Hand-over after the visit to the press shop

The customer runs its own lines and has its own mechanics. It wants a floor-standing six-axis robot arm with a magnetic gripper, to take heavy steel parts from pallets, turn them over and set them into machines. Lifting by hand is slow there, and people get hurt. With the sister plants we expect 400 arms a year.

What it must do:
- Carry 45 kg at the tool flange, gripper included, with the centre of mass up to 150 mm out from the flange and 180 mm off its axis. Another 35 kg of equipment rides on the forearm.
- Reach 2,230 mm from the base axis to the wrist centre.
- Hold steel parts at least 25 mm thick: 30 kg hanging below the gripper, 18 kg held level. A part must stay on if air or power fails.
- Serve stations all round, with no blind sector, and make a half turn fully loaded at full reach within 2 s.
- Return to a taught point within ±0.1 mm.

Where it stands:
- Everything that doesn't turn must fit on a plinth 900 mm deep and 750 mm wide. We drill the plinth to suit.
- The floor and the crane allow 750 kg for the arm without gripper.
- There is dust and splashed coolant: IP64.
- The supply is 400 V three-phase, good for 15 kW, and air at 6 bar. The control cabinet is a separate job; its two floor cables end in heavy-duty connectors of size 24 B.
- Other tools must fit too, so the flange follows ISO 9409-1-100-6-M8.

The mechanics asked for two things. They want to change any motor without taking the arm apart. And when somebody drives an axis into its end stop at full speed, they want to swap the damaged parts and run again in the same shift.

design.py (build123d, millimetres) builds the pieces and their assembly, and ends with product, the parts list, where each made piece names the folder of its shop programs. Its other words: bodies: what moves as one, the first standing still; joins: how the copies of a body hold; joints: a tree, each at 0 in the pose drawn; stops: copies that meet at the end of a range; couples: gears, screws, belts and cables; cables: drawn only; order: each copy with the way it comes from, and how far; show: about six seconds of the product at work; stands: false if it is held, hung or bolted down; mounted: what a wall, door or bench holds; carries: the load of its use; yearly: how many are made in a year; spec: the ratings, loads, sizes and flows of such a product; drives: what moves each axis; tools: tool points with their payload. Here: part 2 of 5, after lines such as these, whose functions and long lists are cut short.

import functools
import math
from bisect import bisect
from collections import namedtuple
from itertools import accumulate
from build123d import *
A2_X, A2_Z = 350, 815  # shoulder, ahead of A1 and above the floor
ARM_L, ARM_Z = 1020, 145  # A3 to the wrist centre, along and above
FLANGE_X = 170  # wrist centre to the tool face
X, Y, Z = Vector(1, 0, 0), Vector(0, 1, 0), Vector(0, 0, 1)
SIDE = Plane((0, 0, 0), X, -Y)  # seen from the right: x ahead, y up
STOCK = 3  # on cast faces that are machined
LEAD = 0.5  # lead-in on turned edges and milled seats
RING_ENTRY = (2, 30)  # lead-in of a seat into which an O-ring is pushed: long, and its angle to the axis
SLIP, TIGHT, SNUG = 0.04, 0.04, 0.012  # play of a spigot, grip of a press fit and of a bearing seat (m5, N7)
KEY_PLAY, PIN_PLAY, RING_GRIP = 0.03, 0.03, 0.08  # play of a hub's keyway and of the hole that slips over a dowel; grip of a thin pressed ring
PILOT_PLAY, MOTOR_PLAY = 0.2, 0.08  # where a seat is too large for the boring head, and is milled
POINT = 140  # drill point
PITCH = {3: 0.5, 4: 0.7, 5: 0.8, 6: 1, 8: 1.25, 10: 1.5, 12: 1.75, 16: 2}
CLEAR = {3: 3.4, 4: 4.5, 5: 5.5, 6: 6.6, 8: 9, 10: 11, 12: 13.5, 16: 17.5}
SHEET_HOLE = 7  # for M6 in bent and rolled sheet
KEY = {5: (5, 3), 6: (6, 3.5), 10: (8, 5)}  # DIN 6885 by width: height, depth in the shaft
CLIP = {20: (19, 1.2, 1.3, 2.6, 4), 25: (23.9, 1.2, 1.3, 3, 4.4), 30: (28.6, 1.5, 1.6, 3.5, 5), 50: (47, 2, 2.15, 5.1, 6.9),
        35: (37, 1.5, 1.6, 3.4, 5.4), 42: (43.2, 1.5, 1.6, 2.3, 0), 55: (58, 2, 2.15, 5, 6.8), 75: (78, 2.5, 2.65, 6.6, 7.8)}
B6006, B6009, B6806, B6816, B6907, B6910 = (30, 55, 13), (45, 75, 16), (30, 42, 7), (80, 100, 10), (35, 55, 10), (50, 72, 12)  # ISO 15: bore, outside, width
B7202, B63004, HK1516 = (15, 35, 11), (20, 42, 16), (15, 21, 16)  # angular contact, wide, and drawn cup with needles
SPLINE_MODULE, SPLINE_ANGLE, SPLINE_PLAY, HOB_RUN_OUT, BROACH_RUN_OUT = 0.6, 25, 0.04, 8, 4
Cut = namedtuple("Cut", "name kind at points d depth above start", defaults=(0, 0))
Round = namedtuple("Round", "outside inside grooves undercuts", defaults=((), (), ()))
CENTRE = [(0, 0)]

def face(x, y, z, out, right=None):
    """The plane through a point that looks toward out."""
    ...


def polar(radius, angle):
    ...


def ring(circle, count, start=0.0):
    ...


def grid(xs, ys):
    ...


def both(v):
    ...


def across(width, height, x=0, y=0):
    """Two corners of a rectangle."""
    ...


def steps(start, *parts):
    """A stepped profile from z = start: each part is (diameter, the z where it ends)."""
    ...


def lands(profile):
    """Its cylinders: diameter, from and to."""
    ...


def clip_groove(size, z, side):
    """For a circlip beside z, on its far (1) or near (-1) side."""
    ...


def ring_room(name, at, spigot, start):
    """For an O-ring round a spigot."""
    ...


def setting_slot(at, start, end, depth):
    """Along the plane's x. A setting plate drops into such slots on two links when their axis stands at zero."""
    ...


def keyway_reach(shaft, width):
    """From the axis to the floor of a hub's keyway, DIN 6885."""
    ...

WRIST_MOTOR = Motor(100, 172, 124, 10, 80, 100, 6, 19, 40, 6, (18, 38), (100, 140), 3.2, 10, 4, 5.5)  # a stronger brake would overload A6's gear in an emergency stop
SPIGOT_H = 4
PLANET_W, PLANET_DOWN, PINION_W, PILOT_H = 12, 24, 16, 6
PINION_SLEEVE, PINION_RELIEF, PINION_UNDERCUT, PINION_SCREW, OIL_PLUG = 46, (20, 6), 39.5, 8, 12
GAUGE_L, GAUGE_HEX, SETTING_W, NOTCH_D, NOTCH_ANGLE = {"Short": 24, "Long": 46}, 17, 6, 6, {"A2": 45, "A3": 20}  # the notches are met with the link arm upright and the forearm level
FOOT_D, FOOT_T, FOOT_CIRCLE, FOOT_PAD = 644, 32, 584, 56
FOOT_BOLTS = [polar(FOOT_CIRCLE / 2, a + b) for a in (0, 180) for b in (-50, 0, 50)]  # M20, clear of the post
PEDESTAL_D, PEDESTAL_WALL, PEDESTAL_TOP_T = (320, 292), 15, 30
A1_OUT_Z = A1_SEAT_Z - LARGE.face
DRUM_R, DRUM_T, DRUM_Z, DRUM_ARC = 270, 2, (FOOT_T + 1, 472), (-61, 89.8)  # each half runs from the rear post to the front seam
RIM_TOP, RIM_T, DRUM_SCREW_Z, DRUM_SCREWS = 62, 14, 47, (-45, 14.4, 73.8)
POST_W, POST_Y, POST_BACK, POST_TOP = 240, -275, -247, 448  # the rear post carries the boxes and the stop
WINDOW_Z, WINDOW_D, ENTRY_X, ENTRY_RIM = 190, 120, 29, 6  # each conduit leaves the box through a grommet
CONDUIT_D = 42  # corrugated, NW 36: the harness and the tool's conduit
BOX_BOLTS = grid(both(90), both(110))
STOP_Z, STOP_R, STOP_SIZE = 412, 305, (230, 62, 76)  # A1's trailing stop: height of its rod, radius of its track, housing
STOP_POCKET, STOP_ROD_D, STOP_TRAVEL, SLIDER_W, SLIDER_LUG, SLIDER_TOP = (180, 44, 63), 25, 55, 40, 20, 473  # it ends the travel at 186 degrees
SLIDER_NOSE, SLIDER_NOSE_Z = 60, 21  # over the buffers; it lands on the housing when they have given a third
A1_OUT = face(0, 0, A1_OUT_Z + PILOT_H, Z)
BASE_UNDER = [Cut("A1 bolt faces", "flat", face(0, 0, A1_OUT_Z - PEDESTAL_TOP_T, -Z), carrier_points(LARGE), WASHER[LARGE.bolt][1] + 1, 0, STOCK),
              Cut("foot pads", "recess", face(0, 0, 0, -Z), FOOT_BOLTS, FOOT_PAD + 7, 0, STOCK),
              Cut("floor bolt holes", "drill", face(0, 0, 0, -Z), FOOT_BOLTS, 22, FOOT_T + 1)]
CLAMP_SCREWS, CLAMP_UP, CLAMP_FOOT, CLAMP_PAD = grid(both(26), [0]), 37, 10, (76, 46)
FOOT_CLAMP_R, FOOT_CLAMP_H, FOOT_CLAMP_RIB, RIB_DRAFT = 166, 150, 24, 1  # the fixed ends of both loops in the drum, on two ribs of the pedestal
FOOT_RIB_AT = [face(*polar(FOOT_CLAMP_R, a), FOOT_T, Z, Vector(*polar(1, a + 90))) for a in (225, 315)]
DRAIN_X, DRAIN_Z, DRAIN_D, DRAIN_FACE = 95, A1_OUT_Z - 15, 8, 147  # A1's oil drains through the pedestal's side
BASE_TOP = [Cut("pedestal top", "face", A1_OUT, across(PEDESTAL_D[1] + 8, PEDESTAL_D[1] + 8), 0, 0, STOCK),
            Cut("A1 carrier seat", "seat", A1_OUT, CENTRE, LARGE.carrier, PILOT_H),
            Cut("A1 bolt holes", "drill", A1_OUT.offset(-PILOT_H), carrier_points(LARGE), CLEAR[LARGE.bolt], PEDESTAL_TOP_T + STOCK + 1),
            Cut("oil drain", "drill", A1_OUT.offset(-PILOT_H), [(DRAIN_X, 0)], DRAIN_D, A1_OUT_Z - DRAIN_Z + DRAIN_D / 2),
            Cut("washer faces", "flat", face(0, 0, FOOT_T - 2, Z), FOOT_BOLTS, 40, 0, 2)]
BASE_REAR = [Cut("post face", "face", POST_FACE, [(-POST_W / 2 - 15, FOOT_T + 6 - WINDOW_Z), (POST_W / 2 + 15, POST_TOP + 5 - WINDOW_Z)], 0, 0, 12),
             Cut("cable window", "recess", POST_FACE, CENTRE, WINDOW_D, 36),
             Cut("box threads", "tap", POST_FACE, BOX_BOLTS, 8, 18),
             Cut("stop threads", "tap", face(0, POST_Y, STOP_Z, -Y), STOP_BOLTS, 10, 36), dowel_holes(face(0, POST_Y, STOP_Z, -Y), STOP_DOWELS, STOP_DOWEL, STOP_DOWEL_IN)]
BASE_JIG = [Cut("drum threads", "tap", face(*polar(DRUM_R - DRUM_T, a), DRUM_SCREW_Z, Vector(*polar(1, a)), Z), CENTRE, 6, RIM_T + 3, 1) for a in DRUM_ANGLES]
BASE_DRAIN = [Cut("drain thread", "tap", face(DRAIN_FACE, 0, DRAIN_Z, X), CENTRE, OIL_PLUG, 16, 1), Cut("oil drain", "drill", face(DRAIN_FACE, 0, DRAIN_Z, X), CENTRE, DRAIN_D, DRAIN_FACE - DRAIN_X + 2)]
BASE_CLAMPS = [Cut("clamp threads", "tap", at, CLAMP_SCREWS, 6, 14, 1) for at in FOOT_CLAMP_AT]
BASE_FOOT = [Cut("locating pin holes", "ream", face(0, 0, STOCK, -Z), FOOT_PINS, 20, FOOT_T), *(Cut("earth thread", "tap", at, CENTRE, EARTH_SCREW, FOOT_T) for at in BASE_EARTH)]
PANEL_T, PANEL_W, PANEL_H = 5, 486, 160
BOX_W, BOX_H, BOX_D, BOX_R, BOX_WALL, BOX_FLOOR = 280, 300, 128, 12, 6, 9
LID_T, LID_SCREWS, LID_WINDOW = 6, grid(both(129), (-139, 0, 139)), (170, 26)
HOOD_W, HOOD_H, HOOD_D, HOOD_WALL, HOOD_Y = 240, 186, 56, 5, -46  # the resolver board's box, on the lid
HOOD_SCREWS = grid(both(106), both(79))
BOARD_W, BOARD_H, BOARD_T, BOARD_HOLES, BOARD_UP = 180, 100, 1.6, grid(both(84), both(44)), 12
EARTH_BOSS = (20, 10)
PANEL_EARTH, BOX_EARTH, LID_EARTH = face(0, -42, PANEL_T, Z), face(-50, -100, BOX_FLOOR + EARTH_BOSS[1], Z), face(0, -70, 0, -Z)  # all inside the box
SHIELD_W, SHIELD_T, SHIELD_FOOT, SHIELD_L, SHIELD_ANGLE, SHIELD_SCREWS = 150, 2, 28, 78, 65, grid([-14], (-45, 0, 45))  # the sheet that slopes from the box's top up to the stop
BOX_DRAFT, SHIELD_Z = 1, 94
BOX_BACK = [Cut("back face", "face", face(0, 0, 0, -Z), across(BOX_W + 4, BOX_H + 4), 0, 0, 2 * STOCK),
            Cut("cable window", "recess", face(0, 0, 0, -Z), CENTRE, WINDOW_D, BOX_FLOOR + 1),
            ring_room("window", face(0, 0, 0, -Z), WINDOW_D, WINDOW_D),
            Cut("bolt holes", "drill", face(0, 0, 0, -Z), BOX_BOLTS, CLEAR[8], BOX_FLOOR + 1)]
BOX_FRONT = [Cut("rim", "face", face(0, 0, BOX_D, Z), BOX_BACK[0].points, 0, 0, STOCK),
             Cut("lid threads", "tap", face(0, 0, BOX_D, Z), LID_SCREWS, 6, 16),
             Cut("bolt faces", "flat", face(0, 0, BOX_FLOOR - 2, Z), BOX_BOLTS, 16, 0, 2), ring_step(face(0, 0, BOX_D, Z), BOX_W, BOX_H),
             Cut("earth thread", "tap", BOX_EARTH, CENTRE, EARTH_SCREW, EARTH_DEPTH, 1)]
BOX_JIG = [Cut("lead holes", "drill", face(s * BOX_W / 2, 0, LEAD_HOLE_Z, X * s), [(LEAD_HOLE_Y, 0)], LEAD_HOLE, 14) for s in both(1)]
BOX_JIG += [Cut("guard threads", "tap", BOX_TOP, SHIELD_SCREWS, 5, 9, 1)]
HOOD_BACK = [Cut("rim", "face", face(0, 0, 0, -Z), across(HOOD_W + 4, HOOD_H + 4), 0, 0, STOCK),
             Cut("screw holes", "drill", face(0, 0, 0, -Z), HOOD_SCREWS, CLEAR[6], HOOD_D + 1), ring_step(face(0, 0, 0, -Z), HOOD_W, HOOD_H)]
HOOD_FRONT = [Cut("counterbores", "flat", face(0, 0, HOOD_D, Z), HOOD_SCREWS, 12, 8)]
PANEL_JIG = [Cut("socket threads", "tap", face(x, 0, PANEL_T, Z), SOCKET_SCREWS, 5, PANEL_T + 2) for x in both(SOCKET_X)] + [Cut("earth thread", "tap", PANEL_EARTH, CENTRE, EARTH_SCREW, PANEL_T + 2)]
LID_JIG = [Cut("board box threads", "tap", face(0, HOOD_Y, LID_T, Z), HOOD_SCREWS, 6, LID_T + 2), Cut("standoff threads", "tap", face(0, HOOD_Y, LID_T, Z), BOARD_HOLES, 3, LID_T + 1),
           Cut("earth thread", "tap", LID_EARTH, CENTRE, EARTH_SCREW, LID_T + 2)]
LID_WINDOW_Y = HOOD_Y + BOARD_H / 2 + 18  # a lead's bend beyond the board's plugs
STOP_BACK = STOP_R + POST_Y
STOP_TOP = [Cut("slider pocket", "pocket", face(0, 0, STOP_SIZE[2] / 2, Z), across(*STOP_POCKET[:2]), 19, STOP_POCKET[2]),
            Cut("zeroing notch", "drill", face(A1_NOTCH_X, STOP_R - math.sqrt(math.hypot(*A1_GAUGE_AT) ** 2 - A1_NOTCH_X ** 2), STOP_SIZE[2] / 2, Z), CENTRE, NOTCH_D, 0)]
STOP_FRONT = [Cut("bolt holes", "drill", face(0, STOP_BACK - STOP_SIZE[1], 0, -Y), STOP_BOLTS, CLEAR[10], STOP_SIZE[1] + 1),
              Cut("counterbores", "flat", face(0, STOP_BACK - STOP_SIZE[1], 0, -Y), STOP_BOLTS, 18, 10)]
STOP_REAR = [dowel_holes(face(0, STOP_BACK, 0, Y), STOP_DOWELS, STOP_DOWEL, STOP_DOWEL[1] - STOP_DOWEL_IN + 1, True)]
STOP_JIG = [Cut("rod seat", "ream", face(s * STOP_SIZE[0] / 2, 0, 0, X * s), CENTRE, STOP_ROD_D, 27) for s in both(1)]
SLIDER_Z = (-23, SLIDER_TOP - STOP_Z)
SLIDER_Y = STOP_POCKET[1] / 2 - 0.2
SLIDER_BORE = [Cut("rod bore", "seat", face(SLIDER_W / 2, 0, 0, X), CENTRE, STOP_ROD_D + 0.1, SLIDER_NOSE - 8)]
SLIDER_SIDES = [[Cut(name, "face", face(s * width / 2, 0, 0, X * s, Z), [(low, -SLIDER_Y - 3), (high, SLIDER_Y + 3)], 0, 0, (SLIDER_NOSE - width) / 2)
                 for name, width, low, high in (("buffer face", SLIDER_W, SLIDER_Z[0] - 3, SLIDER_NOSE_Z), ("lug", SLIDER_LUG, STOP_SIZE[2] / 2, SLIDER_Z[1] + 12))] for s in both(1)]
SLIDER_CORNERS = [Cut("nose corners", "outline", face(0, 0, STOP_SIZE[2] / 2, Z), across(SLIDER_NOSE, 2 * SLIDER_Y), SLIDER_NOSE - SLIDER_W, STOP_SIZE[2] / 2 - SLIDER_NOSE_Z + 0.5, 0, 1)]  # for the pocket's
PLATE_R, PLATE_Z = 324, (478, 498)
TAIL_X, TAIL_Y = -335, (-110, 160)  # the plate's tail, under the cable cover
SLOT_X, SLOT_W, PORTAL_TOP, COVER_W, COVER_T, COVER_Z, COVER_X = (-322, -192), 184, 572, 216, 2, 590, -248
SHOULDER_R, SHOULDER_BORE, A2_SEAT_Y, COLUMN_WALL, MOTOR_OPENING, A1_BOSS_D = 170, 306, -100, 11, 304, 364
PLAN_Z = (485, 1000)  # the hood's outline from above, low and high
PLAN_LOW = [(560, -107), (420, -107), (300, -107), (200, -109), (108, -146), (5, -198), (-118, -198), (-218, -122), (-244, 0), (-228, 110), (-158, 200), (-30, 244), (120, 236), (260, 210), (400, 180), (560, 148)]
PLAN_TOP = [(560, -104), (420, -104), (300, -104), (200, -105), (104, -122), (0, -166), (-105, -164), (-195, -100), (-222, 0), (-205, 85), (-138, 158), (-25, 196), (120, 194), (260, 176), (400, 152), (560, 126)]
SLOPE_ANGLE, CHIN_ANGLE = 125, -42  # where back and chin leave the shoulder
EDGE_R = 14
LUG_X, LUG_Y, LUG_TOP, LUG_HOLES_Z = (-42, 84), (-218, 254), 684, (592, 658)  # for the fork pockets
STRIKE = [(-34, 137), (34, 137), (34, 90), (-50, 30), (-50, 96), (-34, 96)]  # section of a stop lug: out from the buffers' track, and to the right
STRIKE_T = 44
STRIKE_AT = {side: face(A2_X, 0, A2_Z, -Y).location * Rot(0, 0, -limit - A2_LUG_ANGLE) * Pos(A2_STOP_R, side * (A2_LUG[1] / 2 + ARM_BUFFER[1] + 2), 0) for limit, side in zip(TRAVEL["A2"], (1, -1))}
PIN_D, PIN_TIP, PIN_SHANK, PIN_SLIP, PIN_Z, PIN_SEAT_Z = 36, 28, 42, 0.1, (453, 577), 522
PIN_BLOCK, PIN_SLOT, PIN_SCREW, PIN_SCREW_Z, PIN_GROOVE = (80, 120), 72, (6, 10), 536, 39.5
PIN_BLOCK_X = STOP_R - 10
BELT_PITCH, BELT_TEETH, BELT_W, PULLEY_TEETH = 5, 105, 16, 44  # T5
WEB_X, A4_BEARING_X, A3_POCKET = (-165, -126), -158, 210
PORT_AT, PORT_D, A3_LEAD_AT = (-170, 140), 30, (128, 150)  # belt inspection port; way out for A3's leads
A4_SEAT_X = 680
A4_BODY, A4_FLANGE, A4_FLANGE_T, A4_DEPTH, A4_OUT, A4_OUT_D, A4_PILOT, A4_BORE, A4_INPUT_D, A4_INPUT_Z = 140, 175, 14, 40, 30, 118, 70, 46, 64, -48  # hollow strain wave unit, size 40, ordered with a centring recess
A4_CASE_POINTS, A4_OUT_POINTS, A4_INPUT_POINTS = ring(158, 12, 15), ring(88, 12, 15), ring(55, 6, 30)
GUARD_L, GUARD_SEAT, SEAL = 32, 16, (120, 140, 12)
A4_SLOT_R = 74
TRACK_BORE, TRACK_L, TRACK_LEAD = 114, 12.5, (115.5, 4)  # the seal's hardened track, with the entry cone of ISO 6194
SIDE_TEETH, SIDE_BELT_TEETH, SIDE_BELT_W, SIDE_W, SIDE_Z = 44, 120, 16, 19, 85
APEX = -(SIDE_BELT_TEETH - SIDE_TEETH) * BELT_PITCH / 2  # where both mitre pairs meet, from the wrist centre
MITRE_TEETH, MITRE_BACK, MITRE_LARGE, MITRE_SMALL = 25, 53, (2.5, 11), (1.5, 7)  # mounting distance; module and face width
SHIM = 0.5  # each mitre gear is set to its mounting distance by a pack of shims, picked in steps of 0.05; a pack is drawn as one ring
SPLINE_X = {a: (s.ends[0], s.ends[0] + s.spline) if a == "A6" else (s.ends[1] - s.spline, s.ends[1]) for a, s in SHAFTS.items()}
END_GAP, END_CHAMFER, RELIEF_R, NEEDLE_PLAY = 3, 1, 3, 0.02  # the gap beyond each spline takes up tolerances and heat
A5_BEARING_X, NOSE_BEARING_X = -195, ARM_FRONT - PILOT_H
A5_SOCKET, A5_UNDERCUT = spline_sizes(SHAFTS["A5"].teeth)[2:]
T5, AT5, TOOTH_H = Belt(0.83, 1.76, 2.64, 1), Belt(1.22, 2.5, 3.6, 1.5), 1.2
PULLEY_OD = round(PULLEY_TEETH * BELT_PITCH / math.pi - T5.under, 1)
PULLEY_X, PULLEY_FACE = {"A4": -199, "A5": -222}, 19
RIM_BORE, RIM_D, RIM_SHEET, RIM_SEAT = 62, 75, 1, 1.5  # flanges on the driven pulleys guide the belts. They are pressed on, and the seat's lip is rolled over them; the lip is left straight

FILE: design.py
MOTOR_TEETH, MOTOR_PULLEY_L, MOTOR_ENTRY = (17, 61), 64, 3.5  # from the motor's face. One pulley serves both belts; it has a cone in place of a flange, and an end screw draws it onto the shaft's end
MOTOR_PULLEY = Round([*steps(SPIGOT_H + 1, (40, MOTOR_TEETH[0]), (PULLEY_OD, MOTOR_TEETH[1])), (PULLEY_OD - 6, MOTOR_PULLEY_L)],
                     steps(SPIGOT_H + 1, (WRIST_MOTOR.shaft, WRIST_MOTOR.shaft_l), (14, WRIST_MOTOR.shaft_l + 2), (CLEAR[PINION_SCREW], MOTOR_PULLEY_L)), (), [(25.5, WRIST_MOTOR.shaft_l - 3, WRIST_MOTOR.shaft_l)])
A4_PULLEY_L, A4_HUB_D, A4_CLIP_Z = A4_BEARING_X - PULLEY_X["A4"], 56, A5_BEARING_X - PULLEY_X["A4"]
RIMMED = (RIM_BORE + RING_GRIP, 0), (PULLEY_OD, PULLEY_FACE), (RIM_BORE + RING_GRIP, PULLEY_FACE + RIM_SEAT)
A4_PULLEY = Round(steps(-RIM_SEAT, *RIMMED, (A4_HUB_D, A4_PULLEY_L)), steps(-RIM_SEAT, (B6006[1] - SNUG, A4_CLIP_Z + B6006[2]), (45, A4_PULLEY_L)), [(CLIP[55][0], A4_CLIP_Z - CLIP[55][2], A4_CLIP_Z)])
A5_PULLEY = Round(steps(-RIM_SEAT, *RIMMED, (40, A5_BEARING_X - PULLEY_X["A5"])), steps(-RIM_SEAT, (30, A5_BEARING_X - PULLEY_X["A5"])))
SET_SCREW, SHORT_SET_SCREW = (5, 12), (5, 6)
A4_PULLEY_JIG = [Cut("set screw thread", "tap", face(*polar(A4_HUB_D / 2, 225), PORT_AT[0] - PULLEY_X["A4"], Vector(*polar(1, 225)), Z), CENTRE, SET_SCREW[0], 8)]  # reached through the port
A5_PULLEY_JIG = [Cut("set screw thread", "tap", face(PULLEY_OD / 2, 0, PULLEY_FACE / 2 + 1, X), CENTRE, SET_SCREW[0], PULLEY_OD / 2 - 13)]

# The fork has its origin at the wrist centre. Side shafts have z out from the middle plane.
FORK_REAR = A4_SEAT_X + A4_OUT - ARM_L
FORK_BODY, THROAT, FORK_R, CHEEK, FORK_ROOM, FORK_WALL = -292, -123, 70, (62, 78), 106, 17
FORK_DRAFT = 1.4  # by which the parting line stands proud of the side faces
SIDE_OD = round(SIDE_TEETH * BELT_PITCH / math.pi - AT5.under, 1)
IDLER_AT, IDLER_THROW = (APEX / 2, 17), 3  # a ball bearing on an eccentric pin tensions each belt
MITRE_SET = {MITRE_LARGE: (22.5, 42), MITRE_SMALL: (17, 32)}  # radius of the hub, and place of the set screw over the key
CROSS_SEAL, QUILL_SEAL, BAR_SEAL = (22, 32, 5), (35, 55, 8), (15, 26, 7)  # they keep the oil in the mitres' rooms; each is fitted over a thin sleeve
# Each cross shaft runs in a matched pair of angular-contact bearings, back to back, whose lines of load meet the shaft 32 apart. An end screw clamps gear, shim and inner rings against the collar, which preloads them; another clamps the pulley
SIDE_BEARINGS = (MITRE_BACK + SHIM, MITRE_BACK + SHIM + B7202[2])
END_WASHER, END_SCREW, GEAR_FLOOR = (20, 3), (4, 12), 26
COLLAR_Z, PULLEY_FLOOR = SIDE_BEARINGS[1] + B7202[2], SIDE_Z + SIDE_W - END_WASHER[1]
CROSS_ENDS, CROSS_KEYS, END_THREAD = (GEAR_FLOOR + 0.5, PULLEY_FLOOR - 0.5), ((28, 48), (SIDE_Z + 0.5, PULLEY_FLOOR - 1.5)), 11
CROSS_SHAFT = Round([*steps(CROSS_ENDS[0], (B7202[0] + SNUG, COLLAR_Z), (CROSS_SEAL[0], SIDE_Z - 3)), (CROSS_SEAL[0] - 2.4, SIDE_Z), *steps(SIDE_Z, (B7202[0] + SNUG, CROSS_ENDS[1]))])
CROSS_JIG = [Cut("end screw thread", "tap", face(0, 0, z, Z * s), CENTRE, END_SCREW[0], END_THREAD) for z, s in zip(CROSS_ENDS, both(1))]
IDLER_Z, IDLER_TOP = SIDE_Z + (SIDE_W - B63004[2]) / 2, SIDE_Z + SIDE_W
IDLER_PIN = Round(steps(CHEEK[1], (B63004[0] - SNUG, IDLER_Z + B63004[2]), (25, IDLER_TOP)), (), [clip_groove(20, IDLER_Z, -1)])
IDLER_CUTS = [Cut("counterbore", "flat", face(0, 0, IDLER_TOP, Z), [(IDLER_THROW, 0)], 9, 5), Cut("screw hole", "drill", face(0, 0, IDLER_TOP, Z), [(IDLER_THROW, 0)], CLEAR[5], IDLER_TOP - CHEEK[1] + 1),
              Cut("spanner hole", "drill", face(0, 0, IDLER_TOP, Z), [(-6, 0)], 3, 4)]
CARTRIDGE_D, CARTRIDGE_SCREWS, TRUNNION_PILOT, TRUNNION_SCREWS, SWING_HALF = 68, ring(84, 4, 45), 50, ring(64, 4, 45), 60
CARTRIDGE_NOSE, CARTRIDGE_TOP = MITRE_BACK - 4, SIDE_Z - 1
CROSS_BORE = steps(CARTRIDGE_NOSE, (B7202[1] - SNUG, COLLAR_Z), (28, CARTRIDGE_TOP - CROSS_SEAL[2]), (CROSS_SEAL[1], CARTRIDGE_TOP)), [clip_groove(35, SIDE_BEARINGS[0], -1)]  # the teeth's thrust meets the solid shoulder
CARTRIDGE = Round(steps(CARTRIDGE_NOSE, (CARTRIDGE_D - SLIP, CHEEK[1]), (98, CARTRIDGE_TOP)), *CROSS_BORE)
CARTRIDGE_CUTS = [Cut("screw holes", "drill", face(0, 0, CARTRIDGE_TOP, Z), CARTRIDGE_SCREWS, CLEAR[4], 7), Cut("counterbores", "flat", face(0, 0, CARTRIDGE_TOP, Z), CARTRIDGE_SCREWS, 8, 4)]
TRUNNION_BEARING = CHEEK[0] + 3
TRUNNION = Round(steps(CARTRIDGE_NOSE, (TRUNNION_PILOT - SLIP, SWING_HALF), (B6816[0] + SNUG, TRUNNION_BEARING + B6816[2]), (85, CARTRIDGE_TOP)), *CROSS_BORE)
TRUNNION_CUTS = [Cut("screw holes", "drill", face(0, 0, CARTRIDGE_TOP, Z), TRUNNION_SCREWS, CLEAR[6], CARTRIDGE_TOP + 1 - SWING_HALF), Cut("counterbores", "flat", face(0, 0, CARTRIDGE_TOP, Z), TRUNNION_SCREWS, 11, 11)]
# The quill's front bearing locates it, between two packs of shims; its rear one floats
QUILL_FRONT, QUILL_CLIP, QUILL_BEARING, QUILL_REAR_BEARING = APEX - 22, APEX - 25.5, APEX - MITRE_BACK, -302
QUILL_SHOULDER, QUILL_KEY = QUILL_BEARING - B6006[2], (QUILL_BEARING + 4, QUILL_CLIP - 3.5)
QUILL_REAR, QUILL_SOCKET = SPLINE_X["A5"][0] + 1 - ARM_L, SPLINE_X["A5"][1] + END_GAP - ARM_L
QUILL_TRACK, BAR_SEAL_X = QUILL_SEAL[0] - 0.1, QUILL_SOCKET + 1 + BAR_SEAL[2]
QUILL = Round([(QUILL_TRACK - 2, QUILL_REAR), *steps(QUILL_REAR + 3, (QUILL_TRACK, QUILL_REAR_BEARING - 2)),
               *steps(QUILL_REAR_BEARING - 1, (B6907[0] + SNUG, QUILL_REAR_BEARING + B6907[2]), (40, QUILL_SHOULDER), (B6006[0] + SNUG, QUILL_FRONT))],
              [*steps(QUILL_REAR, (A5_SOCKET, QUILL_SOCKET)), *steps(QUILL_SOCKET + 1, (BAR_SEAL[1], BAR_SEAL_X), (18, QUILL_FRONT))],
              [clip_groove(30, QUILL_CLIP, 1)], [(A5_UNDERCUT, QUILL_SOCKET - BROACH_RUN_OUT, QUILL_SOCKET)])
A5_BODY, A5_FLANGE, A5_FLANGE_T, A5_CARRIER, A5_OUT, A5_TOP = 96, 118, 6, 78, 38, 82  # flat cycloidal unit
A5_CASE_POINTS, A5_OUT_POINTS = [p for p in ring(107, 16, 11.25) if p[0] > -40], [polar(28, a) for a in range(60, 301, 40)]
A6_SEAT_X, A6_BODY, A6_FLANGE, A6_FLANGE_T, A6_DEPTH, A6_OUT_X, A6_OUT_D = 128, 86, 116, 10, 48, 150, 76  # strain wave unit with an input shaft, size 25
A6_CASE_POINTS, A6_OUT_POINTS = ring(102, 8, 22.5), ring(46, 8, 22.5)
SWING_R, BARREL_D = 62, 118
COVER_REAR, COVER_TOP, COVER_WALL, COVER_SEAT, NOSE_SEAT = -282, 110, 4, 92, 102
GASKET_SHEET, GASKET_T = 1.2, 1  # as cut, and as squeezed
COVER_SCREWS, NOSE_SCREWS = grid((-262, -180, -112, -52), both(61)), [polar(65.5, a) for a in (-90, -30, 30, 90)]
THROAT_SIZE, THROAT_T, THROAT_PILOT, THROAT_SCREWS = (120, 136), 10, 110, grid(both(45), both(56))
FAR_BEARING = APEX + MITRE_BACK - 3 - 2 * B6806[2]
FORK_NECK = face(FORK_REAR, 0, 0, -X)
FORK_BACK = [Cut("spigot face", "recess", FORK_NECK.offset(4), CENTRE, SEAL[0] + 14, 0, 5), Cut("spigot", "boss", FORK_NECK.offset(4), CENTRE, A4_PILOT - SLIP, 4, 0, SEAL[0] + 14),
             Cut("sleeve seat", "boss", FORK_NECK, CENTRE, TRACK_BORE, TRACK_L + 0.5, 0, SEAL[0] + 14),
             Cut("neck", "boss", FORK_NECK.offset(-TRACK_L - 0.5), CENTRE, SEAL[0], FORK_BODY - 1.5 - FORK_REAR - TRACK_L, 0, SEAL[0] + 14),
             Cut("quill bearing seat", "seat", FORK_NECK.offset(4), CENTRE, B6006[1], QUILL_BEARING + SHIM - FORK_REAR + 4, 0, 48),
             Cut("circlip groove", "groove", face(QUILL_SHOULDER - SHIM - CLIP[55][1], 0, 0, -X), CENTRE, CLIP[55][0], CLIP[55][2], 0, B6006[1]),
             Cut("screw holes", "drill", FORK_NECK, A4_OUT_POINTS, CLEAR[6], FORK_WALL + 2)]
FORK_FRONT = [Cut("throat face", "face", face(THROAT, 0, 0, X), across(THROAT_SIZE[0] + 1, 2 * FORK_R + 8), 0, 0, 2),
              Cut("cover seat", "recess", face(THROAT, 0, 0, X), CENTRE, THROAT_PILOT, PILOT_H, 0, FORK_ROOM), Cut("cover threads", "tap", face(THROAT, 0, 0, X), THROAT_SCREWS, 6, 15),
              Cut("screw faces", "flat", face(FORK_REAR + FORK_WALL, 0, 0, X), ring(83, 12, 15), 16, 0, 2),  # set inward, so that the chuck passes between the cheeks
              ring_room("cover", face(THROAT, 0, 0, X), THROAT_PILOT, THROAT_PILOT), setting_slot(face(FORK_R + 2, 0, 0, X), CHEEK[0] - 3, CHEEK[1] + 3, 5)]
# Each mitre room has two plugs: the lower one drains it, and the other lets the air in and takes the new oil
FORK_OIL = [Cut("oil thread", "tap", face(APEX, 0, s * FORK_R, Z * s), CENTRE, OIL_PLUG, 21, 2.5) for s in both(1)]
SWING_OIL = [c for at in (face(1 - SWING_R, -15, 0, -X), face(66, 0, BARREL_D / 2, Z)) for c in (Cut("oil thread", "tap", at, CENTRE, OIL_PLUG, 16, 2), Cut("oil way", "drill", at, CENTRE, DRAIN_D, 40))]


def cheek_cuts(side):
    at = face(0, side * CHEEK[1], 0, Y * side)
    cuts = [Cut("side face", "face", at, [(FORK_BODY - 3, -FORK_R - 3), (FORK_R + 3, FORK_R + 3)], 0, 0, 5), Cut("cartridge seat", "seat", at, [(APEX, 0)], CARTRIDGE_D, 42),
            Cut("cartridge threads", "tap", at, [(APEX + u, v) for u, v in CARTRIDGE_SCREWS], 4, 12), Cut("idler thread", "tap", at, [(IDLER_AT[0] + IDLER_THROW, IDLER_AT[1])], 5, 18), Cut("cover threads", "tap", at, COVER_SCREWS, 5, 18),
            Cut("nose threads", "tap", at, NOSE_SCREWS, 4, 18)]
    if side > 0:
        return [*cuts, Cut("A5 reducer seat", "seat", at, CENTRE, A5_BODY, 17), Cut("A5 reducer threads", "tap", at, A5_CASE_POINTS, 5, 11.5),  # blind, since they lie inside the gasket
                setting_slot(at, FORK_BODY - 5, COVER_REAR - 5, CHEEK[1] - A4_SLOT_R)]
    return [*cuts, Cut("bearing lip", "recess", at, CENTRE, B6816[1] - 6, 17), Cut("trunnion bearing seat", "seat", at, CENTRE, B6816[1], CHEEK[1] - TRUNNION_BEARING + 0.5, 0, B6816[1] - 6)]  # H7: the outer ring slides in, and floats by 0.5


SWING_BOX = across(2 * SWING_R + 8, 2 * SWING_R + 8)
SWING_LEFT = [Cut("side face", "face", face(0, SWING_HALF, 0, Y), SWING_BOX, 0, 0, 2 * STOCK), Cut("reducer room", "recess", face(0, SWING_HALF, 0, Y), CENTRE, A5_BODY + 4, SWING_HALF - A5_OUT - 3),
              Cut("A5 carrier seat", "seat", face(0, A5_OUT + 3, 0, Y), CENTRE, A5_CARRIER, 3), Cut("A5 carrier threads", "tap", face(0, A5_OUT, 0, Y), A5_OUT_POINTS, 8, 18),
              setting_slot(face(0, BARREL_D / 2, 0, Y), FORK_R + 5, A6_SEAT_X + 5, 4)._replace(above=1)]
SWING_RIGHT = [Cut("side face", "face", face(0, -SWING_HALF, 0, -Y), SWING_BOX, 0, 0, STOCK), Cut("gear room", "recess", face(0, -SWING_HALF, 0, -Y), CENTRE, 46, SWING_HALF + 10),
               Cut("trunnion seat", "seat", face(0, -SWING_HALF, 0, -Y), CENTRE, TRUNNION_PILOT, SWING_HALF - CARTRIDGE_NOSE + 1, 0, 46), Cut("trunnion threads", "tap", face(0, -SWING_HALF, 0, -Y), TRUNNION_SCREWS, 6, 15)]
SWING_FRONT = [Cut("front face", "recess", face(A6_SEAT_X, 0, 0, X), CENTRE, BARREL_D + 8, 0, 5), Cut("A6 reducer seat", "seat", face(A6_SEAT_X, 0, 0, X), CENTRE, A6_BODY, A6_DEPTH + 2),
               Cut("gear way", "flat", face(A6_SEAT_X - A6_DEPTH - 2, 0, 0, X), CENTRE, 44, A6_SEAT_X - A6_DEPTH - 10), Cut("A6 reducer threads", "tap", face(A6_SEAT_X, 0, 0, X), A6_CASE_POINTS, 5, 13)]
COVER_UNDER = [Cut("joint face", "face", face(0, 0, CHEEK[1] + GASKET_T, -Z), [(COVER_REAR - 3, -FORK_R - 3), (FORK_R + 3, FORK_R + 3)], 0, 0, 2 * STOCK)]
COVER_OVER = [Cut("screw pockets", "flat", face(0, 0, COVER_SEAT, Z), COVER_SCREWS, 10, 0, COVER_TOP - COVER_SEAT), Cut("screw holes", "drill", face(0, 0, COVER_SEAT, Z), COVER_SCREWS, CLEAR[5], 14),
              Cut("nose pockets", "flat", face(0, 0, NOSE_SEAT, Z), NOSE_SCREWS, 8, 0, COVER_TOP - NOSE_SEAT), Cut("nose holes", "drill", face(0, 0, NOSE_SEAT, Z), NOSE_SCREWS, CLEAR[4], 24)]
# The throat cover has z into the fork. Its bearings are tight on the gear's hub, slide into their seat, lie between two packs of shims, and locate the A6 shaft
THROAT_CLIP = THROAT - FAR_BEARING + SHIM
THROAT_BOSS, THROAT_PAD = THROAT_CLIP + 4, 12
THROAT_INNER = [Cut("boss", "boss", face(0, 0, THROAT_BOSS, Z), CENTRE, 52, THROAT_BOSS - THROAT_PAD, 0, 184), Cut("pad", "boss", face(0, 0, THROAT_PAD, Z), CENTRE, 100, THROAT_PAD - 5, 0, 184),
                Cut("circlip groove", "groove", face(0, 0, THROAT_CLIP + CLIP[42][2], Z), CENTRE, CLIP[42][0], CLIP[42][2], 0, B6806[1]), Cut("spigot", "boss", face(0, 0, 5, Z), CENTRE, THROAT_PILOT - PILOT_PLAY, 5, 0, 184),
                Cut("hub room", "recess", face(0, 0, THROAT_BOSS, Z), CENTRE, 38, THROAT_BOSS - 1), Cut("bearing seat", "seat", face(0, 0, THROAT_BOSS, Z), CENTRE, B6806[1], 2 * (B6806[2] + SHIM) + 4, 0, 38),
                Cut("screw holes", "drill", face(0, 0, 0, Z), THROAT_SCREWS, CLEAR[6], THROAT_T + 1)]
THROAT_OUTER = [Cut("counterbores", "flat", face(0, 0, -THROAT_T, -Z), THROAT_SCREWS, 11, 6), Cut("buffer threads", "tap", face(0, 0, -THROAT_T, -Z), grid([0], both(40)), 8, 14)]  # the swing meets these buffers at 120 degrees
# ISO 9409-1-100-6-M8, with z = 0 on the tool face
FLANGE_T, TOOL_POINTS, TOOL_PIN = FLANGE_X - A6_OUT_X, ring(100, 6, 30), [(50, 0)]
TOOL_FLANGE = Round(steps(-FLANGE_T - 3, (125, 0)), steps(-FLANGE_T - 3, (A6_OUT_D, -FLANGE_T), (20, -6), (63, 0)))
FLANGE_CUTS = [Cut("screw holes", "drill", face(0, 0, -6, Z), A6_OUT_POINTS, CLEAR[8], FLANGE_T - 5), Cut("counterbores", "flat", face(0, 0, -6, Z), A6_OUT_POINTS, 14, 8),
               Cut("tool threads", "tap", face(0, 0, 0, Z), TOOL_POINTS, 8, FLANGE_T + 6), Cut("pin hole", "ream", face(0, 0, 0, Z), TOOL_PIN, 8, 12),
               setting_slot(face(0, 0, 0, Z, -Y), A6_FLANGE / 2 + SETTING_W / 2, 66, 12)]

# ---------------------------------------------------------------- gripper: z = 0 on the tool face
TOOL_W, TOOL_H, TOOL_WALL, TOOL_R, TOOL_PLATE_T, TOOL_L = 150, 120, 3, 6, 10, 385
MAGNET_IN, MAGNET_OUT, MAGNET_CYLINDER, TOOL_SCREW_Z, HOSE_Z, KNOB_Z = 40, 50, 105, TOOL_L - 20, 235, 305
MAGNET_PLAY, VALVE_NECK, SIGHT_Z = 3, 16, 255  # the magnet is screwed to the tube's far wall, and stands clear of the other three and of the seam
TOOL_PLATE_JIG = [Cut("pin hole", "ream", face(0, 0, TOOL_PLATE_T, Z), TOOL_PIN, 8.1, TOOL_PLATE_T + 1)]
TOOL_JIG = [Cut("magnet screw holes", "drill", face(0, -TOOL_H / 2, TOOL_SCREW_Z, -Y), grid(both(45), both(10)), CLEAR[8], TOOL_WALL + 1), Cut("sight hole", "drill", face(0, TOOL_H / 2, SIGHT_Z, Y), CENTRE, 20, TOOL_WALL + 1),
            Cut("hose hole", "drill", face(-TOOL_W / 2, 0, HOSE_Z, -X), CENTRE, 25, TOOL_WALL + 1), Cut("valve hole", "drill", face(-TOOL_W / 2, 0, KNOB_Z, -X), CENTRE, VALVE_NECK + 4, TOOL_WALL + 1)]
VALVE_SEAT = TOOL_JIG[3].at.offset(-TOOL_WALL - MAGNET_PLAY)
HOSE_D, TIE_BUNDLE, TIE_W, TIE_T = 7, 15.2, 4.8, 1.3
HOSE_PORTS, HOSE_PORT_X = (-8, 8, 0), -30  # on the magnet's cylinder
HOSE_SLACK = [(-40, 206, 0, -1), (-8, 174, 1, 0), (24, 206, 0, 1), (-3, 243, -3, 1)]  # a loop inside the tube, as x, z and heading: it pays out through the grommet, and lets the magnet be drawn out


# ================================================================ features
def section(x, y0, y1, z0, z1, n, mid, slope, side):
    """The outline across X at x: y0 to y1 wide at height mid, z0 to z1 high. n: 2 an ellipse, 3 full, 6 nearly square; (above, below) if they differ. Both halves lean in from mid by slope, the draft."""
    y, half, edges = (y0 + y1) / 2, (y1 - y0) / 2, []
    for high, power in zip((z1 - mid, z0 - mid), n if isinstance(n, tuple) else (n, n)):
        if abs(high) < 1e-6:
            edges.append(Edge.make_line((x, y1, mid), (x, y0, mid)))
            continue
        lean = min(slope * abs(high), 0.6 * half)
        turns = [k * math.pi / 400 for k in range(401)]
        rise = [abs(math.sin(t)) ** (2 / power) if 0 < k < 400 else 0 for k, t in enumerate(turns)]
        fine = [Vector(x, y + (half - lean * r) * math.copysign(abs(math.cos(t)) ** (2 / power), math.cos(t)), mid + high * r) for t, r in zip(turns, rise)]
        run = [0, *accumulate((b - a).length for a, b in zip(fine, fine[1:]))]
        spots = [(bisect(run, s := run[-1] * k / 12) - 1, s) for k in range(1, 12)]
        points = [fine[0], *(fine[i] + (fine[i + 1] - fine[i]) * ((s - run[i]) / (run[i + 1] - run[i])) for i, s in spots), fine[-1]]
        ways = [Vector(0, -lean, way * high).normalized() * (run[-1] / 12) for way in (1, -1)]
        edges.append(Edge.make_spline(points, ways, parameters=list(range(13)), scale=False))
    return Wire([edges[side < 0], Edge.make_line((x, y0, mid), (x, y1, mid))] if side else edges)


def rounded(s, depth, how):
    """Rows that close the end s over depth: a "dome", a barrel about "y" or "z" (which narrows at its tip, for draft), or "flat" with an edge of that radius."""
    x, y0, y1, z0, z1, n, mid = s
    y, out = (y0 + y1) / 2, []
    for f in (0.12, 0.2, 0.3, 0.4, 0.5, 0.6, 0.7, 0.8, 0.87, 0.93, 0.97, 0.99, 1):
        fy, fz = {"dome": (f, f), "y": (1, f), "z": (f, 1 - (1 - f) ** 4 * 1.3), "flat": (1, 1)}[how]
        edge = abs(depth) * (1 - f) * (how == "flat")
        out.append((x + depth * (1 - math.sqrt(1 - f * f)), y + (y0 - y) * fy + edge, y + (y1 - y) * fy - edge, mid + (z0 - mid) * fz + edge, mid + (z1 - mid) * fz - edge, n, mid))
    return out


def even(rows):
    """Rows at even steps, on curves that pass through the given ones and never overshoot them: a loft through uneven sections bulges."""
    flat = [(*r[:5], *(r[5] if isinstance(r[5], tuple) else (r[5], r[5])), r[6]) for r in rows]
    steps = [math.hypot(b[0] - a[0], max(abs(v - u) for u, v in zip(a[1:5], b[1:5]))) for a, b in zip(flat, flat[1:])]
    rates = [[(v - u) / h for u, v in zip(a, b)] for a, b, h in zip(flat, flat[1:], steps)]
    slopes = [rates[0], *([2 * p * q / (p + q) if p * q > 0 else 0 for p, q in zip(a, b)] for a, b in zip(rates, rates[1:])), rates[-1]]
    out, count = [], min(max(round(sum(steps) / 15), 20), 40)
    for i in range(count):
        s, k = i * sum(steps) / (count - 1), 0
        while k < len(steps) - 1 and s > steps[k]:
            s, k = s - steps[k], k + 1
        t, h = s / steps[k], steps[k]
        r = [(1 + 2 * t) * (1 - t) ** 2 * a + t * (1 - t) ** 2 * h * p + t * t * (3 - 2 * t) * b + t * t * (t - 1) * h * q for a, b, p, q in zip(flat[k], flat[k + 1], slopes[k], slopes[k + 1])]
        out.append((*r[:5], (r[5], r[6]), r[7]))
    return out


def laid(rows, wall, start, end, past):
    rows = [(*r[:5], r[5] if len(r) > 5 else 2.5, r[6] if len(r) > 6 else (r[3] + r[4]) / 2) for r in rows]
    if wall:
        slope = lambda k, i: (rows[min(k + 1, len(rows) - 1)][i] - rows[max(k - 1, 0)][i]) / (rows[min(k + 1, len(rows) - 1)][0] - rows[max(k - 1, 0)][0])
        rows = [(r[0], *(r[i] + wall * math.hypot(1, slope(k, i)) * (1 if i % 2 else -1) for i in range(1, 5)), *r[5:]) for k, r in enumerate(rows)]
    for way, how in ((1, start), (-1, end)):
        first, rest = (rows[0], rows[1:]) if way > 0 else (rows[-1], rows[-2::-1])
        first = (first[0] + way * (wall if how else -past * bool(wall)), *first[1:])
        rows = ((rounded(first, way * max(how[0] - wall, 1), how[1]) if how else [first]) + rest)[::way]
    return even(rows)


def body(rows, wall=0.0, start=None, end=None, side=0, past=1.0, draft=1.5, at=Plane.XY):
    """A smooth solid along X through rows (x, y0, y1, z0, z1, n, mid); n and mid may be left off; mid = z0 (a flat bottom) is for solid bodies with square or dome ends only.
    start, end: (depth, "dome", "y", "z" or "flat") closes that end inside the first or last x, round or with an edge radius, and the next row lies further in than depth; None cuts it square and leaves it open.
    With wall: the room inside, which runs past an open end. side: 1 or -1 gives only what lies above or below mid; a room then reaches 1 past it, so that a half shell is the one less the other. at: where X, Y and Z lie."""
    rows = [(*r[:6], r[6] - side * bool(wall)) for r in laid(rows, wall, start, end, past)]
    near = [(rows[max(k - 1, 0)], rows[min(k + 1, len(rows) - 1)]) for k in range(len(rows))]
    steep = [min(math.hypot(1, max(abs(b[1] - a[1]), abs(b[2] - a[2])) / (b[0] - a[0])), 4) for a, b in near]
    return Solid.make_loft([at * section(*r, math.tan(math.radians(draft)) * s, side) for r, s in zip(rows, steep)])


def disc(d, start, end, at=Plane.XY, d_end=None, mode=Mode.ADD):
    """A cylinder, or a cone to d_end, along the plane's normal."""
    with Locations(at.offset(start)):
        if d_end:
            Cone(d / 2, d_end / 2, end - start, align=(Align.CENTER, Align.CENTER, Align.MIN), mode=mode)
        else:
            Cylinder(d / 2, end - start, align=(Align.CENTER, Align.CENTER, Align.MIN), mode=mode)


def holes(points, d, start, end):
    for x, y in points:
        disc(d, start, end, face(x, y, 0, Z), mode=Mode.SUBTRACT)


def block(xs, ys, zs, at=Plane.XY, mode=Mode.ADD):
    with Locations(at.location * Pos(min(xs), min(ys), min(zs))):
        Box(*(abs(b - a) for a, b in (xs, ys, zs)), align=Align.MIN, mode=mode)

def pad(at, width, height, radius, amount, taper=0.0, mode=Mode.ADD):
    """A rounded rectangle, extruded from the plane."""
    with BuildSketch(at, mode=Mode.PRIVATE) as outline:
        RectangleRounded(width, height, radius)
    extrude(outline.sketch, amount, dir=at.z_dir, taper=taper, mode=mode)


def spun(points):
    """The solid of revolution about z with this outline of (diameter, z)."""
    return Solid.revolve(Face(Wire.make_polygon([(d / 2, 0, z) for d, z in points])), 360, Axis.Z)


def broken(profile, sense):
    """The profile with a lead-in on each square outside corner, screw holes apart. sense: 1 along the outside, -1 along a bore."""
    points = [Vector(d / 2, z) for d, z in profile]
    points = [points[0] - X * 5 * sense, *points, points[-1] - X * 5 * sense]
    out = []
    for before, here, after in zip(points, points[1:], points[2:]):
        into, on = here - before, after - here
        if abs(into.dot(on)) < 1e-6 and into.cross(on).Z * sense > 0 and min(into.length, on.length) > 1.5 * LEAD and here.X > 3.9 - 2 * min(sense, 0):
            out += [here - into.normalized() * LEAD, here + on.normalized() * LEAD]
        else:
            out.append(here)
    return [(2 * p.X, p.Y) for p in out]


def inner_groove(piece, groove):
    return any(groove[0] - 4 < d < groove[0] and a <= groove[1] < b for d, a, b in lands(piece.inside))


def turn(piece):
    """Revolves a turned piece, and cuts its grooves and undercuts."""
    bore = broken(piece.inside, -1) if piece.inside else [(0, piece.outside[0][1]), (0, piece.outside[-1][1])]
    add(spun([*broken(piece.outside, 1), *bore[::-1]]))
    for groove in piece.grooves:
        d, start, end = groove
        other = 0 if inner_groove(piece, groove) else d + 12
        add(spun([(d, start), (other, start), (other, end), (d, end)]), mode=Mode.SUBTRACT)
    for undercut in piece.undercuts:
        disc(*undercut, mode=Mode.SUBTRACT)


def drilled_depth(c):
    return c.depth + {"tap": 3 * PITCH.get(c.d, 0), "ream": 1.5}.get(c.kind, 0)


def drill_d(c):
    if c.kind == "ream":
        return round(c.d) - 0.5 if c.d > 13 else round(c.d - 0.2, 1)
    return round(c.d - PITCH[c.d] + 0.001, 1) if c.kind == "tap" else c.d


def cutters(c):
    """The room that a machined feature leaves."""
    top, low = c.above + 0.01 * (c.kind != "groove"), -c.depth
    if c.kind in ("face", "pocket", "outline"):
        (x0, y0), (x1, y1) = c.points
        outline = Face.make_rect(x1 - x0, y1 - y0)
        outline = outline.fillet_2d(c.d / 2, outline.vertices()) if c.d else outline
        if c.kind == "outline":
            outline = Face(Face.make_rect(x1 - x0 + 2 * c.start, y1 - y0 + 2 * c.start).outer_wire(), [outline.outer_wire()])
        return [c.at.location * Pos((x0 + x1) / 2, (y0 + y1) / 2, low) * Solid.extrude(outline, Z * (top + 2 - low))]
    if c.kind == "keyseat":
        (x0, y), (x1, _) = c.points
        ends = [Solid.make_cylinder(c.d / 2, top + 2 - low, Plane((x, y, low))) for x in (x0, x1)]
        return [c.at.location * Solid.make_box(x1 - x0, c.d, top + 2 - low, Plane((x0, y - c.d / 2, low))).fuse(*ends).clean()]
    if c.kind == "boss":
        outline = [(c.d - 2 * LEAD, top), (c.d, -LEAD), (c.d, low), (c.start, low), (c.start, top)]
    elif c.kind in ("seat", "lead"):
        outline = [(0, top), (c.d + 2 * (LEAD + top), top), (c.d, -LEAD), *[(c.d, low)] * (c.kind == "seat"), (0, low)]
    elif c.kind == "entry":
        long, angle = RING_ENTRY
        outline = [(0, top), (c.d + 2 * (long + top) * math.tan(math.radians(angle)), top), (c.d, -long), (c.d, low), (0, low)]
    elif c.kind in ("drill", "tap", "ream"):
        d, deep = drill_d(c), -drilled_depth(c)
        outline = [(0, top), (c.d, top), *([(c.d, low), (d, low)] if d < c.d - 0.1 else []), (d, deep), (0, deep - d / 2 / math.tan(math.radians(POINT / 2)))]
    else:
        top += c.kind != "groove" and c.above > 0
        outline = [(0, top), (c.d, top), (c.d, low), (0, low)]
    return [c.at.location * Pos(x, y) * spun(outline) for x, y in c.points]


def machine(*lists):
    """Cuts the faces, seats and holes of these lists."""
    for cuts in lists:
        for c in cuts:
            add(cutters(c), mode=Mode.SUBTRACT, clean=False)


def keyseat(shaft, width, span, name="keyseat"):
    """For a key on +x of a shaft along z."""
    return Cut(name, "keyseat", face(shaft / 2, 0, 0, X, Z), [(span[0] + width / 2, 0), (span[1] - width / 2, 0)], width, KEY[width][1])


def keyway(shaft, width, start, end):
    block((0, keyway_reach(shaft, width)), both((width + KEY_PLAY) / 2), (start, end), mode=Mode.SUBTRACT)


def key_on(shaft, width, span):
    """A key that a bought shaft brings with it."""
    pad(face(shaft / 2 - KEY[width][1], 0, sum(span) / 2, X, Z), span[1] - span[0], width, width / 2 - 0.01, KEY[width][0])


def tooth_gap(module, teeth, backlash, angle=20, shift=0):
    """One involute gap, on +x: its flank from the root to beyond the tip."""
    pitch, slant = module * teeth / 2, math.radians(angle)
    base, root = pitch * math.cos(slant), pitch - (1.25 - shift) * module

    def flank(r):
        lean = math.acos(min(base / r, 1))
        return polar(r, math.degrees((math.pi * module / 2 - 2 * shift * module * math.tan(slant) + backlash) / (2 * pitch) + math.tan(lean) - lean - math.tan(slant) + slant))

    return [flank(r) for r in (root, max(base, root + 0.3 * module), root + 1.25 * module, root + 2.35 * module)]


def teeth(module, count, start, end, backlash, angle=20, shift=0):
    """Cuts the gaps of a spur gear; one lies on +x."""
    upper = [Vector(x, y, start) for x, y in tooth_gap(module, count, backlash, angle, shift)]
    lower = [Vector(p.X, -p.Y, start) for p in upper]
    edges = [Edge.make_line(lower[0], upper[0]), Edge.make_three_point_arc(lower[3], (upper[3].X + module, 0, start), upper[3])]
    edges += [e for side in (upper, lower) for e in (Edge.make_line(*side[:2]), Edge.make_three_point_arc(*side[1:]))]
    with PolarLocations(0, count):
        add(Solid.extrude(Face(Wire(edges)), Z * (end - start)), mode=Mode.SUBTRACT)


def spline(count, start, end):
    teeth(SPLINE_MODULE, count, start, end, SPLINE_PLAY, SPLINE_ANGLE)


def socket_outline(count):
    """The section of a spline's broach."""
    flank = tooth_gap(SPLINE_MODULE, count, 0, SPLINE_ANGLE)
    gap = [*(Vector(x, -y) for x, y in flank[::-1]), *(Vector(x, y) for x, y in flank)]
    return [tuple(round(c, 3) for c in p.rotate(Axis.Z, k * 360 / count))[:2] for k in range(count) for p in gap]


def spline_socket(count, start, end):
    extrude(Face(Wire.make_polygon([(x, y, start) for x, y in socket_outline(count)])), end - start, dir=Z, mode=Mode.SUBTRACT)


# ================================================================ base
@functools.cache
def base_outer():
    with BuildPart() as base:
        disc(FOOT_D, STOCK, FOOT_T, d_end=FOOT_D - 2)
        fillet(base.edges().sort_by(Axis.Z)[-1], 5)
        for x, y in FOOT_BOLTS:
            disc(FOOT_PAD - 1, -STOCK, STOCK, face(x, y, 0, Z), FOOT_PAD)
        inner = 2 * (DRUM_R - DRUM_T - RIM_T)
        add(spun([(inner - 1, FOOT_T), (inner + 1, RIM_TOP), (inner + 2 * RIM_T - 1, RIM_TOP), (inner + 2 * RIM_T, FOOT_T)]))  # rim for the drum
        add(spun([(0, FOOT_T), (PEDESTAL_D[0] + 60, FOOT_T), (PEDESTAL_D[0] + 14, FOOT_T + 24), (PEDESTAL_D[0], FOOT_T + 70), (PEDESTAL_D[1], A1_OUT.origin.Z + STOCK), (0, A1_OUT.origin.Z + STOCK)]))
        pad(face(0, (POST_Y - STOCK + POST_BACK) / 2, FOOT_T - 2, Z), POST_W + 15, POST_BACK - POST_Y + STOCK + 15, 9, POST_TOP - FOOT_T + 2, 1)
        for at in FOOT_RIB_AT:
            pad(Plane(at.location * Pos(0, FOOT_CLAMP_RIB / 2)), CLAMP_PAD[0] + 10, FOOT_CLAMP_RIB, 6, FOOT_CLAMP_H + CLAMP_PAD[1] / 2, RIB_DRAFT)
    return base.part


@functools.cache
def base_room():
    low, top = PEDESTAL_D[0] - 2 * PEDESTAL_WALL, PEDESTAL_D[1] - 2 * PEDESTAL_WALL
    roof = A1_OUT_Z - PEDESTAL_TOP_T - STOCK
    return spun([(0, -50), (low + 58, -50), (low + 62, STOCK), (low + 50, FOOT_T - 10), (low + 10, FOOT_T + 20), (low, FOOT_T + 70), (top + 4, roof - 14), (top - 24, roof),
                 (160, roof), (130, roof + 12), (0, roof + 12)])


def make_base_frame():
    with BuildPart() as base:
        add(base_outer())
        add(base_room(), mode=Mode.SUBTRACT)
        machine(BASE_UNDER, BASE_TOP, BASE_REAR, BASE_JIG, BASE_DRAIN, BASE_CLAMPS, BASE_FOOT)
    return base.part


def make_drum_half():
    """Its holes lie evenly about its middle, so the same shell serves on both sides."""
    height, span = DRUM_Z[1] - DRUM_Z[0], DRUM_ARC[1] - DRUM_ARC[0]
    with BuildPart() as drum:
        with BuildSketch(Plane.XZ.rotated((0, 0, DRUM_ARC[0]))):
            with Locations((DRUM_R - DRUM_T / 2, 0)):
                Rectangle(DRUM_T, height)
        revolve(axis=Axis.Z, revolution_arc=span)
        for angle in DRUM_SCREWS:
            disc(SHEET_HOLE, -5, 5, face(*polar(DRUM_R, angle), DRUM_SCREW_Z - sum(DRUM_Z) / 2, Vector(*polar(1, angle)), Z), mode=Mode.SUBTRACT)
    return drum.part


PANEL_X, PANEL_NOTCH = BOX_W / 2 - 4, (STOP_SIZE[0] / 2 + 3, STOP_Z - STOP_SIZE[2] / 2 - 3 - WINDOW_Z)  # the panel covers the post, round the stop
PANEL_HALF = [(PANEL_X, 4 - BOX_H / 2), (PANEL_X, -PANEL_H / 2), (PANEL_W / 2, -PANEL_H / 2), (PANEL_W / 2, PANEL_H / 2), (PANEL_X, PANEL_H / 2),
              (PANEL_X, POST_TOP - WINDOW_Z), (PANEL_NOTCH[0], POST_TOP - WINDOW_Z), PANEL_NOTCH]
PANEL_OUTLINE = [*PANEL_HALF, *((-x, y) for x, y in PANEL_HALF[::-1])]


@functools.cache
def panel_flat():
    with BuildSketch() as flat:
        Polygon(*PANEL_OUTLINE, align=None)
        fillet(flat.vertices(), 6)
        with Locations(grid(both(ENTRY_X), [0])):
            Circle((CONDUIT_D + ENTRY_RIM) / 2, mode=Mode.SUBTRACT)
        with Locations(BOX_BOLTS):
            Circle(CLEAR[8] / 2, mode=Mode.SUBTRACT)
    return flat.sketch


def make_connector_panel():
    with BuildPart() as panel:
        extrude(panel_flat(), PANEL_T, dir=Z)
        machine(PANEL_JIG)
    return panel.part


@functools.cache
def box_casting():
    with BuildPart() as box:
        rim = face(0, 0, BOX_D + STOCK, -Z)
        pad(rim, BOX_W, BOX_H, BOX_R, BOX_D + 2 * STOCK, BOX_DRAFT)
        with BuildSketch(rim):
            RectangleRounded(BOX_W - 2 * BOX_WALL, BOX_H - 2 * BOX_WALL, 8)
            with Locations([(x + math.copysign(5, x), y + 5 * (y > 0) - 5 * (y < 0)) for x, y in LID_SCREWS]):  # screw bosses
                RectangleRounded(26, 26, 7, mode=Mode.SUBTRACT)
        extrude(amount=BOX_D + STOCK - BOX_FLOOR, taper=BOX_DRAFT, mode=Mode.SUBTRACT)
        disc(EARTH_BOSS[0] + 1, -EARTH_BOSS[1] - 1, 0, BOX_EARTH, EARTH_BOSS[0])
    return box.part


def make_junction_box():
    with BuildPart() as box:
        add(box_casting())
        machine(BOX_BACK, BOX_FRONT, BOX_JIG)
    return box.part


def make_stop_guard():
    """The origin lies under the bend, where its two outer faces would meet."""
    tip, inner = Vector(*polar(SHIELD_L, SHIELD_ANGLE)), Vector(-SHIELD_T * math.tan(math.radians(SHIELD_ANGLE / 2)), SHIELD_T)
    with BuildPart() as guard:
        with BuildSketch(SIDE) as side:
            Polygon((-SHIELD_FOOT, 0), (0, 0), tip, tip + Vector(*polar(SHIELD_T, SHIELD_ANGLE + 90)), inner, (-SHIELD_FOOT, SHIELD_T), align=None)
            for corner, radius in ((Vector(), 2 * SHIELD_T), (inner, SHIELD_T)):
                fillet(side.vertices().sort_by_distance(corner)[0], radius)
        extrude(amount=SHIELD_W / 2, both=True)
        holes(SHIELD_SCREWS, CLEAR[5], 0, SHIELD_T)
    return guard.part


@functools.cache
def lid_flat():
    with BuildSketch() as flat:
        RectangleRounded(BOX_W, BOX_H, BOX_R)
        with Locations(LID_SCREWS):
            Circle(CLEAR[6] / 2, mode=Mode.SUBTRACT)
        with Locations((0, LID_WINDOW_Y)):
            SlotOverall(*LID_WINDOW, mode=Mode.SUBTRACT)
    return flat.sketch


def make_box_lid():
    with BuildPart() as lid:
        extrude(lid_flat(), LID_T, dir=Z)
        machine(LID_JIG)
    return lid.part


@functools.cache
def hood_room():
    with BuildSketch() as room:
        RectangleRounded(HOOD_W - 2 * HOOD_WALL, HOOD_H - 2 * HOOD_WALL, 8)
        with Locations([(x + math.copysign(6, x), y + math.copysign(6, y)) for x, y in HOOD_SCREWS]):  # screw bosses
            RectangleRounded(26, 26, 7, mode=Mode.SUBTRACT)
    return room.sketch


@functools.cache
def hood_casting():
    rim = face(0, 0, -STOCK, Z)
    room = rim * hood_room()
    with BuildPart() as hood:
        pad(rim, HOOD_W, HOOD_H, BOX_R, HOOD_D + STOCK, 2)
        fillet(hood.edges().group_by(Axis.Z)[-1], 4)
        extrude(room, HOOD_D + STOCK - HOOD_WALL, dir=Z, taper=2, mode=Mode.SUBTRACT)
    return hood.part


def make_board_box():
    with BuildPart() as hood:
        add(hood_casting())
        machine(HOOD_BACK, HOOD_FRONT)
    return hood.part


def make_resolver_board():
    with BuildPart() as board:
        with BuildSketch():
            Rectangle(BOARD_W, BOARD_H)
            with Locations(BOARD_HOLES):
                Circle(1.6, mode=Mode.SUBTRACT)
        extrude(amount=BOARD_T)
    return board.part


STOP_BLOCK = (both(STOP_SIZE[0] / 2), (STOP_BACK - STOP_SIZE[1], STOP_BACK), both(STOP_SIZE[2] / 2))
SLIDER_BLOCK = (both(SLIDER_NOSE / 2), both(SLIDER_Y), SLIDER_Z)


def make_stop_housing():
    with BuildPart() as housing:
        block(*STOP_BLOCK)
        machine(STOP_TOP, STOP_FRONT, STOP_REAR, STOP_JIG)
    return housing.part


def make_stop_slider():
    with BuildPart() as slider:
        block(*SLIDER_BLOCK)
        machine(*SLIDER_SIDES, SLIDER_BORE, SLIDER_CORNERS)
    return slider.part


ROD_END = STOP_SIZE[0] / 2 + 4  # it slips in, and has a circlip at each end
STOP_ROD = Round(steps(-ROD_END, (STOP_ROD_D - SLIP, ROD_END)), (), [(CLIP[25][0], *sorted(s * (STOP_SIZE[0] / 2 + u) for u in (0, CLIP[25][2]))) for s in both(1)])


def make_stop_rod():
    with BuildPart() as rod:
        turn(STOP_ROD)
    return rod.part


# ================================================================ rotating column
def plan(points, z, wall):
    """The hood's outline at one height, set in by wall."""
    points = [Vector(x, y, z) for x, y in points]
    inward = [(points[min(k + 1, len(points) - 1)] - points[max(k - 1, 0)]).cross(Z).normalized() for k in range(len(points))]
    points = [p + n * wall for p, n in zip(points, inward)]
    return Wire([Edge.make_spline(points, parameters=list(range(len(points)))), Edge.make_line(points[-1], points[0])])


def hood(wall, floor):
    """The hood's plan, cut to its side profile: sloping back, round shoulder and chin."""
    centre, r = Vector(A2_X, A2_Z), SHOULDER_R - wall
    top, chin = centre + Vector(*polar(r, SLOPE_ANGLE)), centre + Vector(*polar(r, CHIN_ANGLE))
    back, foot = top + Vector(*polar(700, SLOPE_ANGLE + 90)), chin + Vector(*polar(330, CHIN_ANGLE - 90))
    with BuildPart() as part:
        add(Solid.make_loft([plan(PLAN_LOW, PLAN_Z[0], wall), plan(PLAN_TOP, PLAN_Z[1], wall)], ruled=True))
        with BuildSketch(SIDE):
            with BuildLine():
                Polyline(chin, foot, (back.X, foot.Y), back, top)
                ThreePointArc(top, centre + X * r, chin)
            make_face()
        extrude(amount=PLATE_R, both=True, mode=Mode.INTERSECT)
        if not wall:
            fillet([e for e in part.edges() if e.geom_type != GeomType.LINE and e.bounding_box().size.X > 5 and e.bounding_box().max.Z > PLATE_Z[1]], EDGE_R)
        if floor:
            split(bisect_by=Plane.XY.offset(floor))
    return part.part


@functools.cache
def column_outer():
    with BuildPart() as column:
        with BuildSketch(Plane.XY.offset(PLATE_Z[0])) as plate:
            Circle(PLATE_R)
            with Locations(((TAIL_X - 200) / 2, sum(TAIL_Y) / 2)):
                RectangleRounded(-200 - TAIL_X, TAIL_Y[1] - TAIL_Y[0], 8)
            Polygon((TAIL_X + 10, TAIL_Y[1]), (-200, TAIL_Y[1]), polar(PLATE_R - 1, 122), align=None)
        extrude(amount=PLATE_Z[1] - PLATE_Z[0], dir=Z)
        add(hood(0, 0))
        pad(face(COVER_X + 4, 0, PORTAL_TOP - 4, Z), 48, COVER_W, 6, COVER_Z + STOCK - PORTAL_TOP + 4)  # ledge of the cable cover
        pad(face(PIN_BLOCK_X, 0, PLATE_Z[0], Z), *PIN_BLOCK, 8, PIN_Z[1] - PLATE_Z[0] - 17)  # the stop pin's portal
        for x, y in grid(LUG_X, LUG_Y):
            inner = math.copysign(110, y)
            pad(face(x, (y + inner) / 2, PLATE_Z[1] - 2, Z), 46, abs(y - inner) + 5, 9, LUG_TOP - PLATE_Z[1], 1)
        for way, strike in STRIKE_AT.items():  # what the link arm's buffers meet, 2 mm past each end of its travel
            with BuildSketch(Plane(strike.position, Plane(strike).x_dir, Plane(strike).y_dir * way)):
                Polygon(*((x, -way * y) for x, y in STRIKE), align=None)
            extrude(amount=STRIKE_T, dir=Plane(strike).y_dir * way)
    return column.part
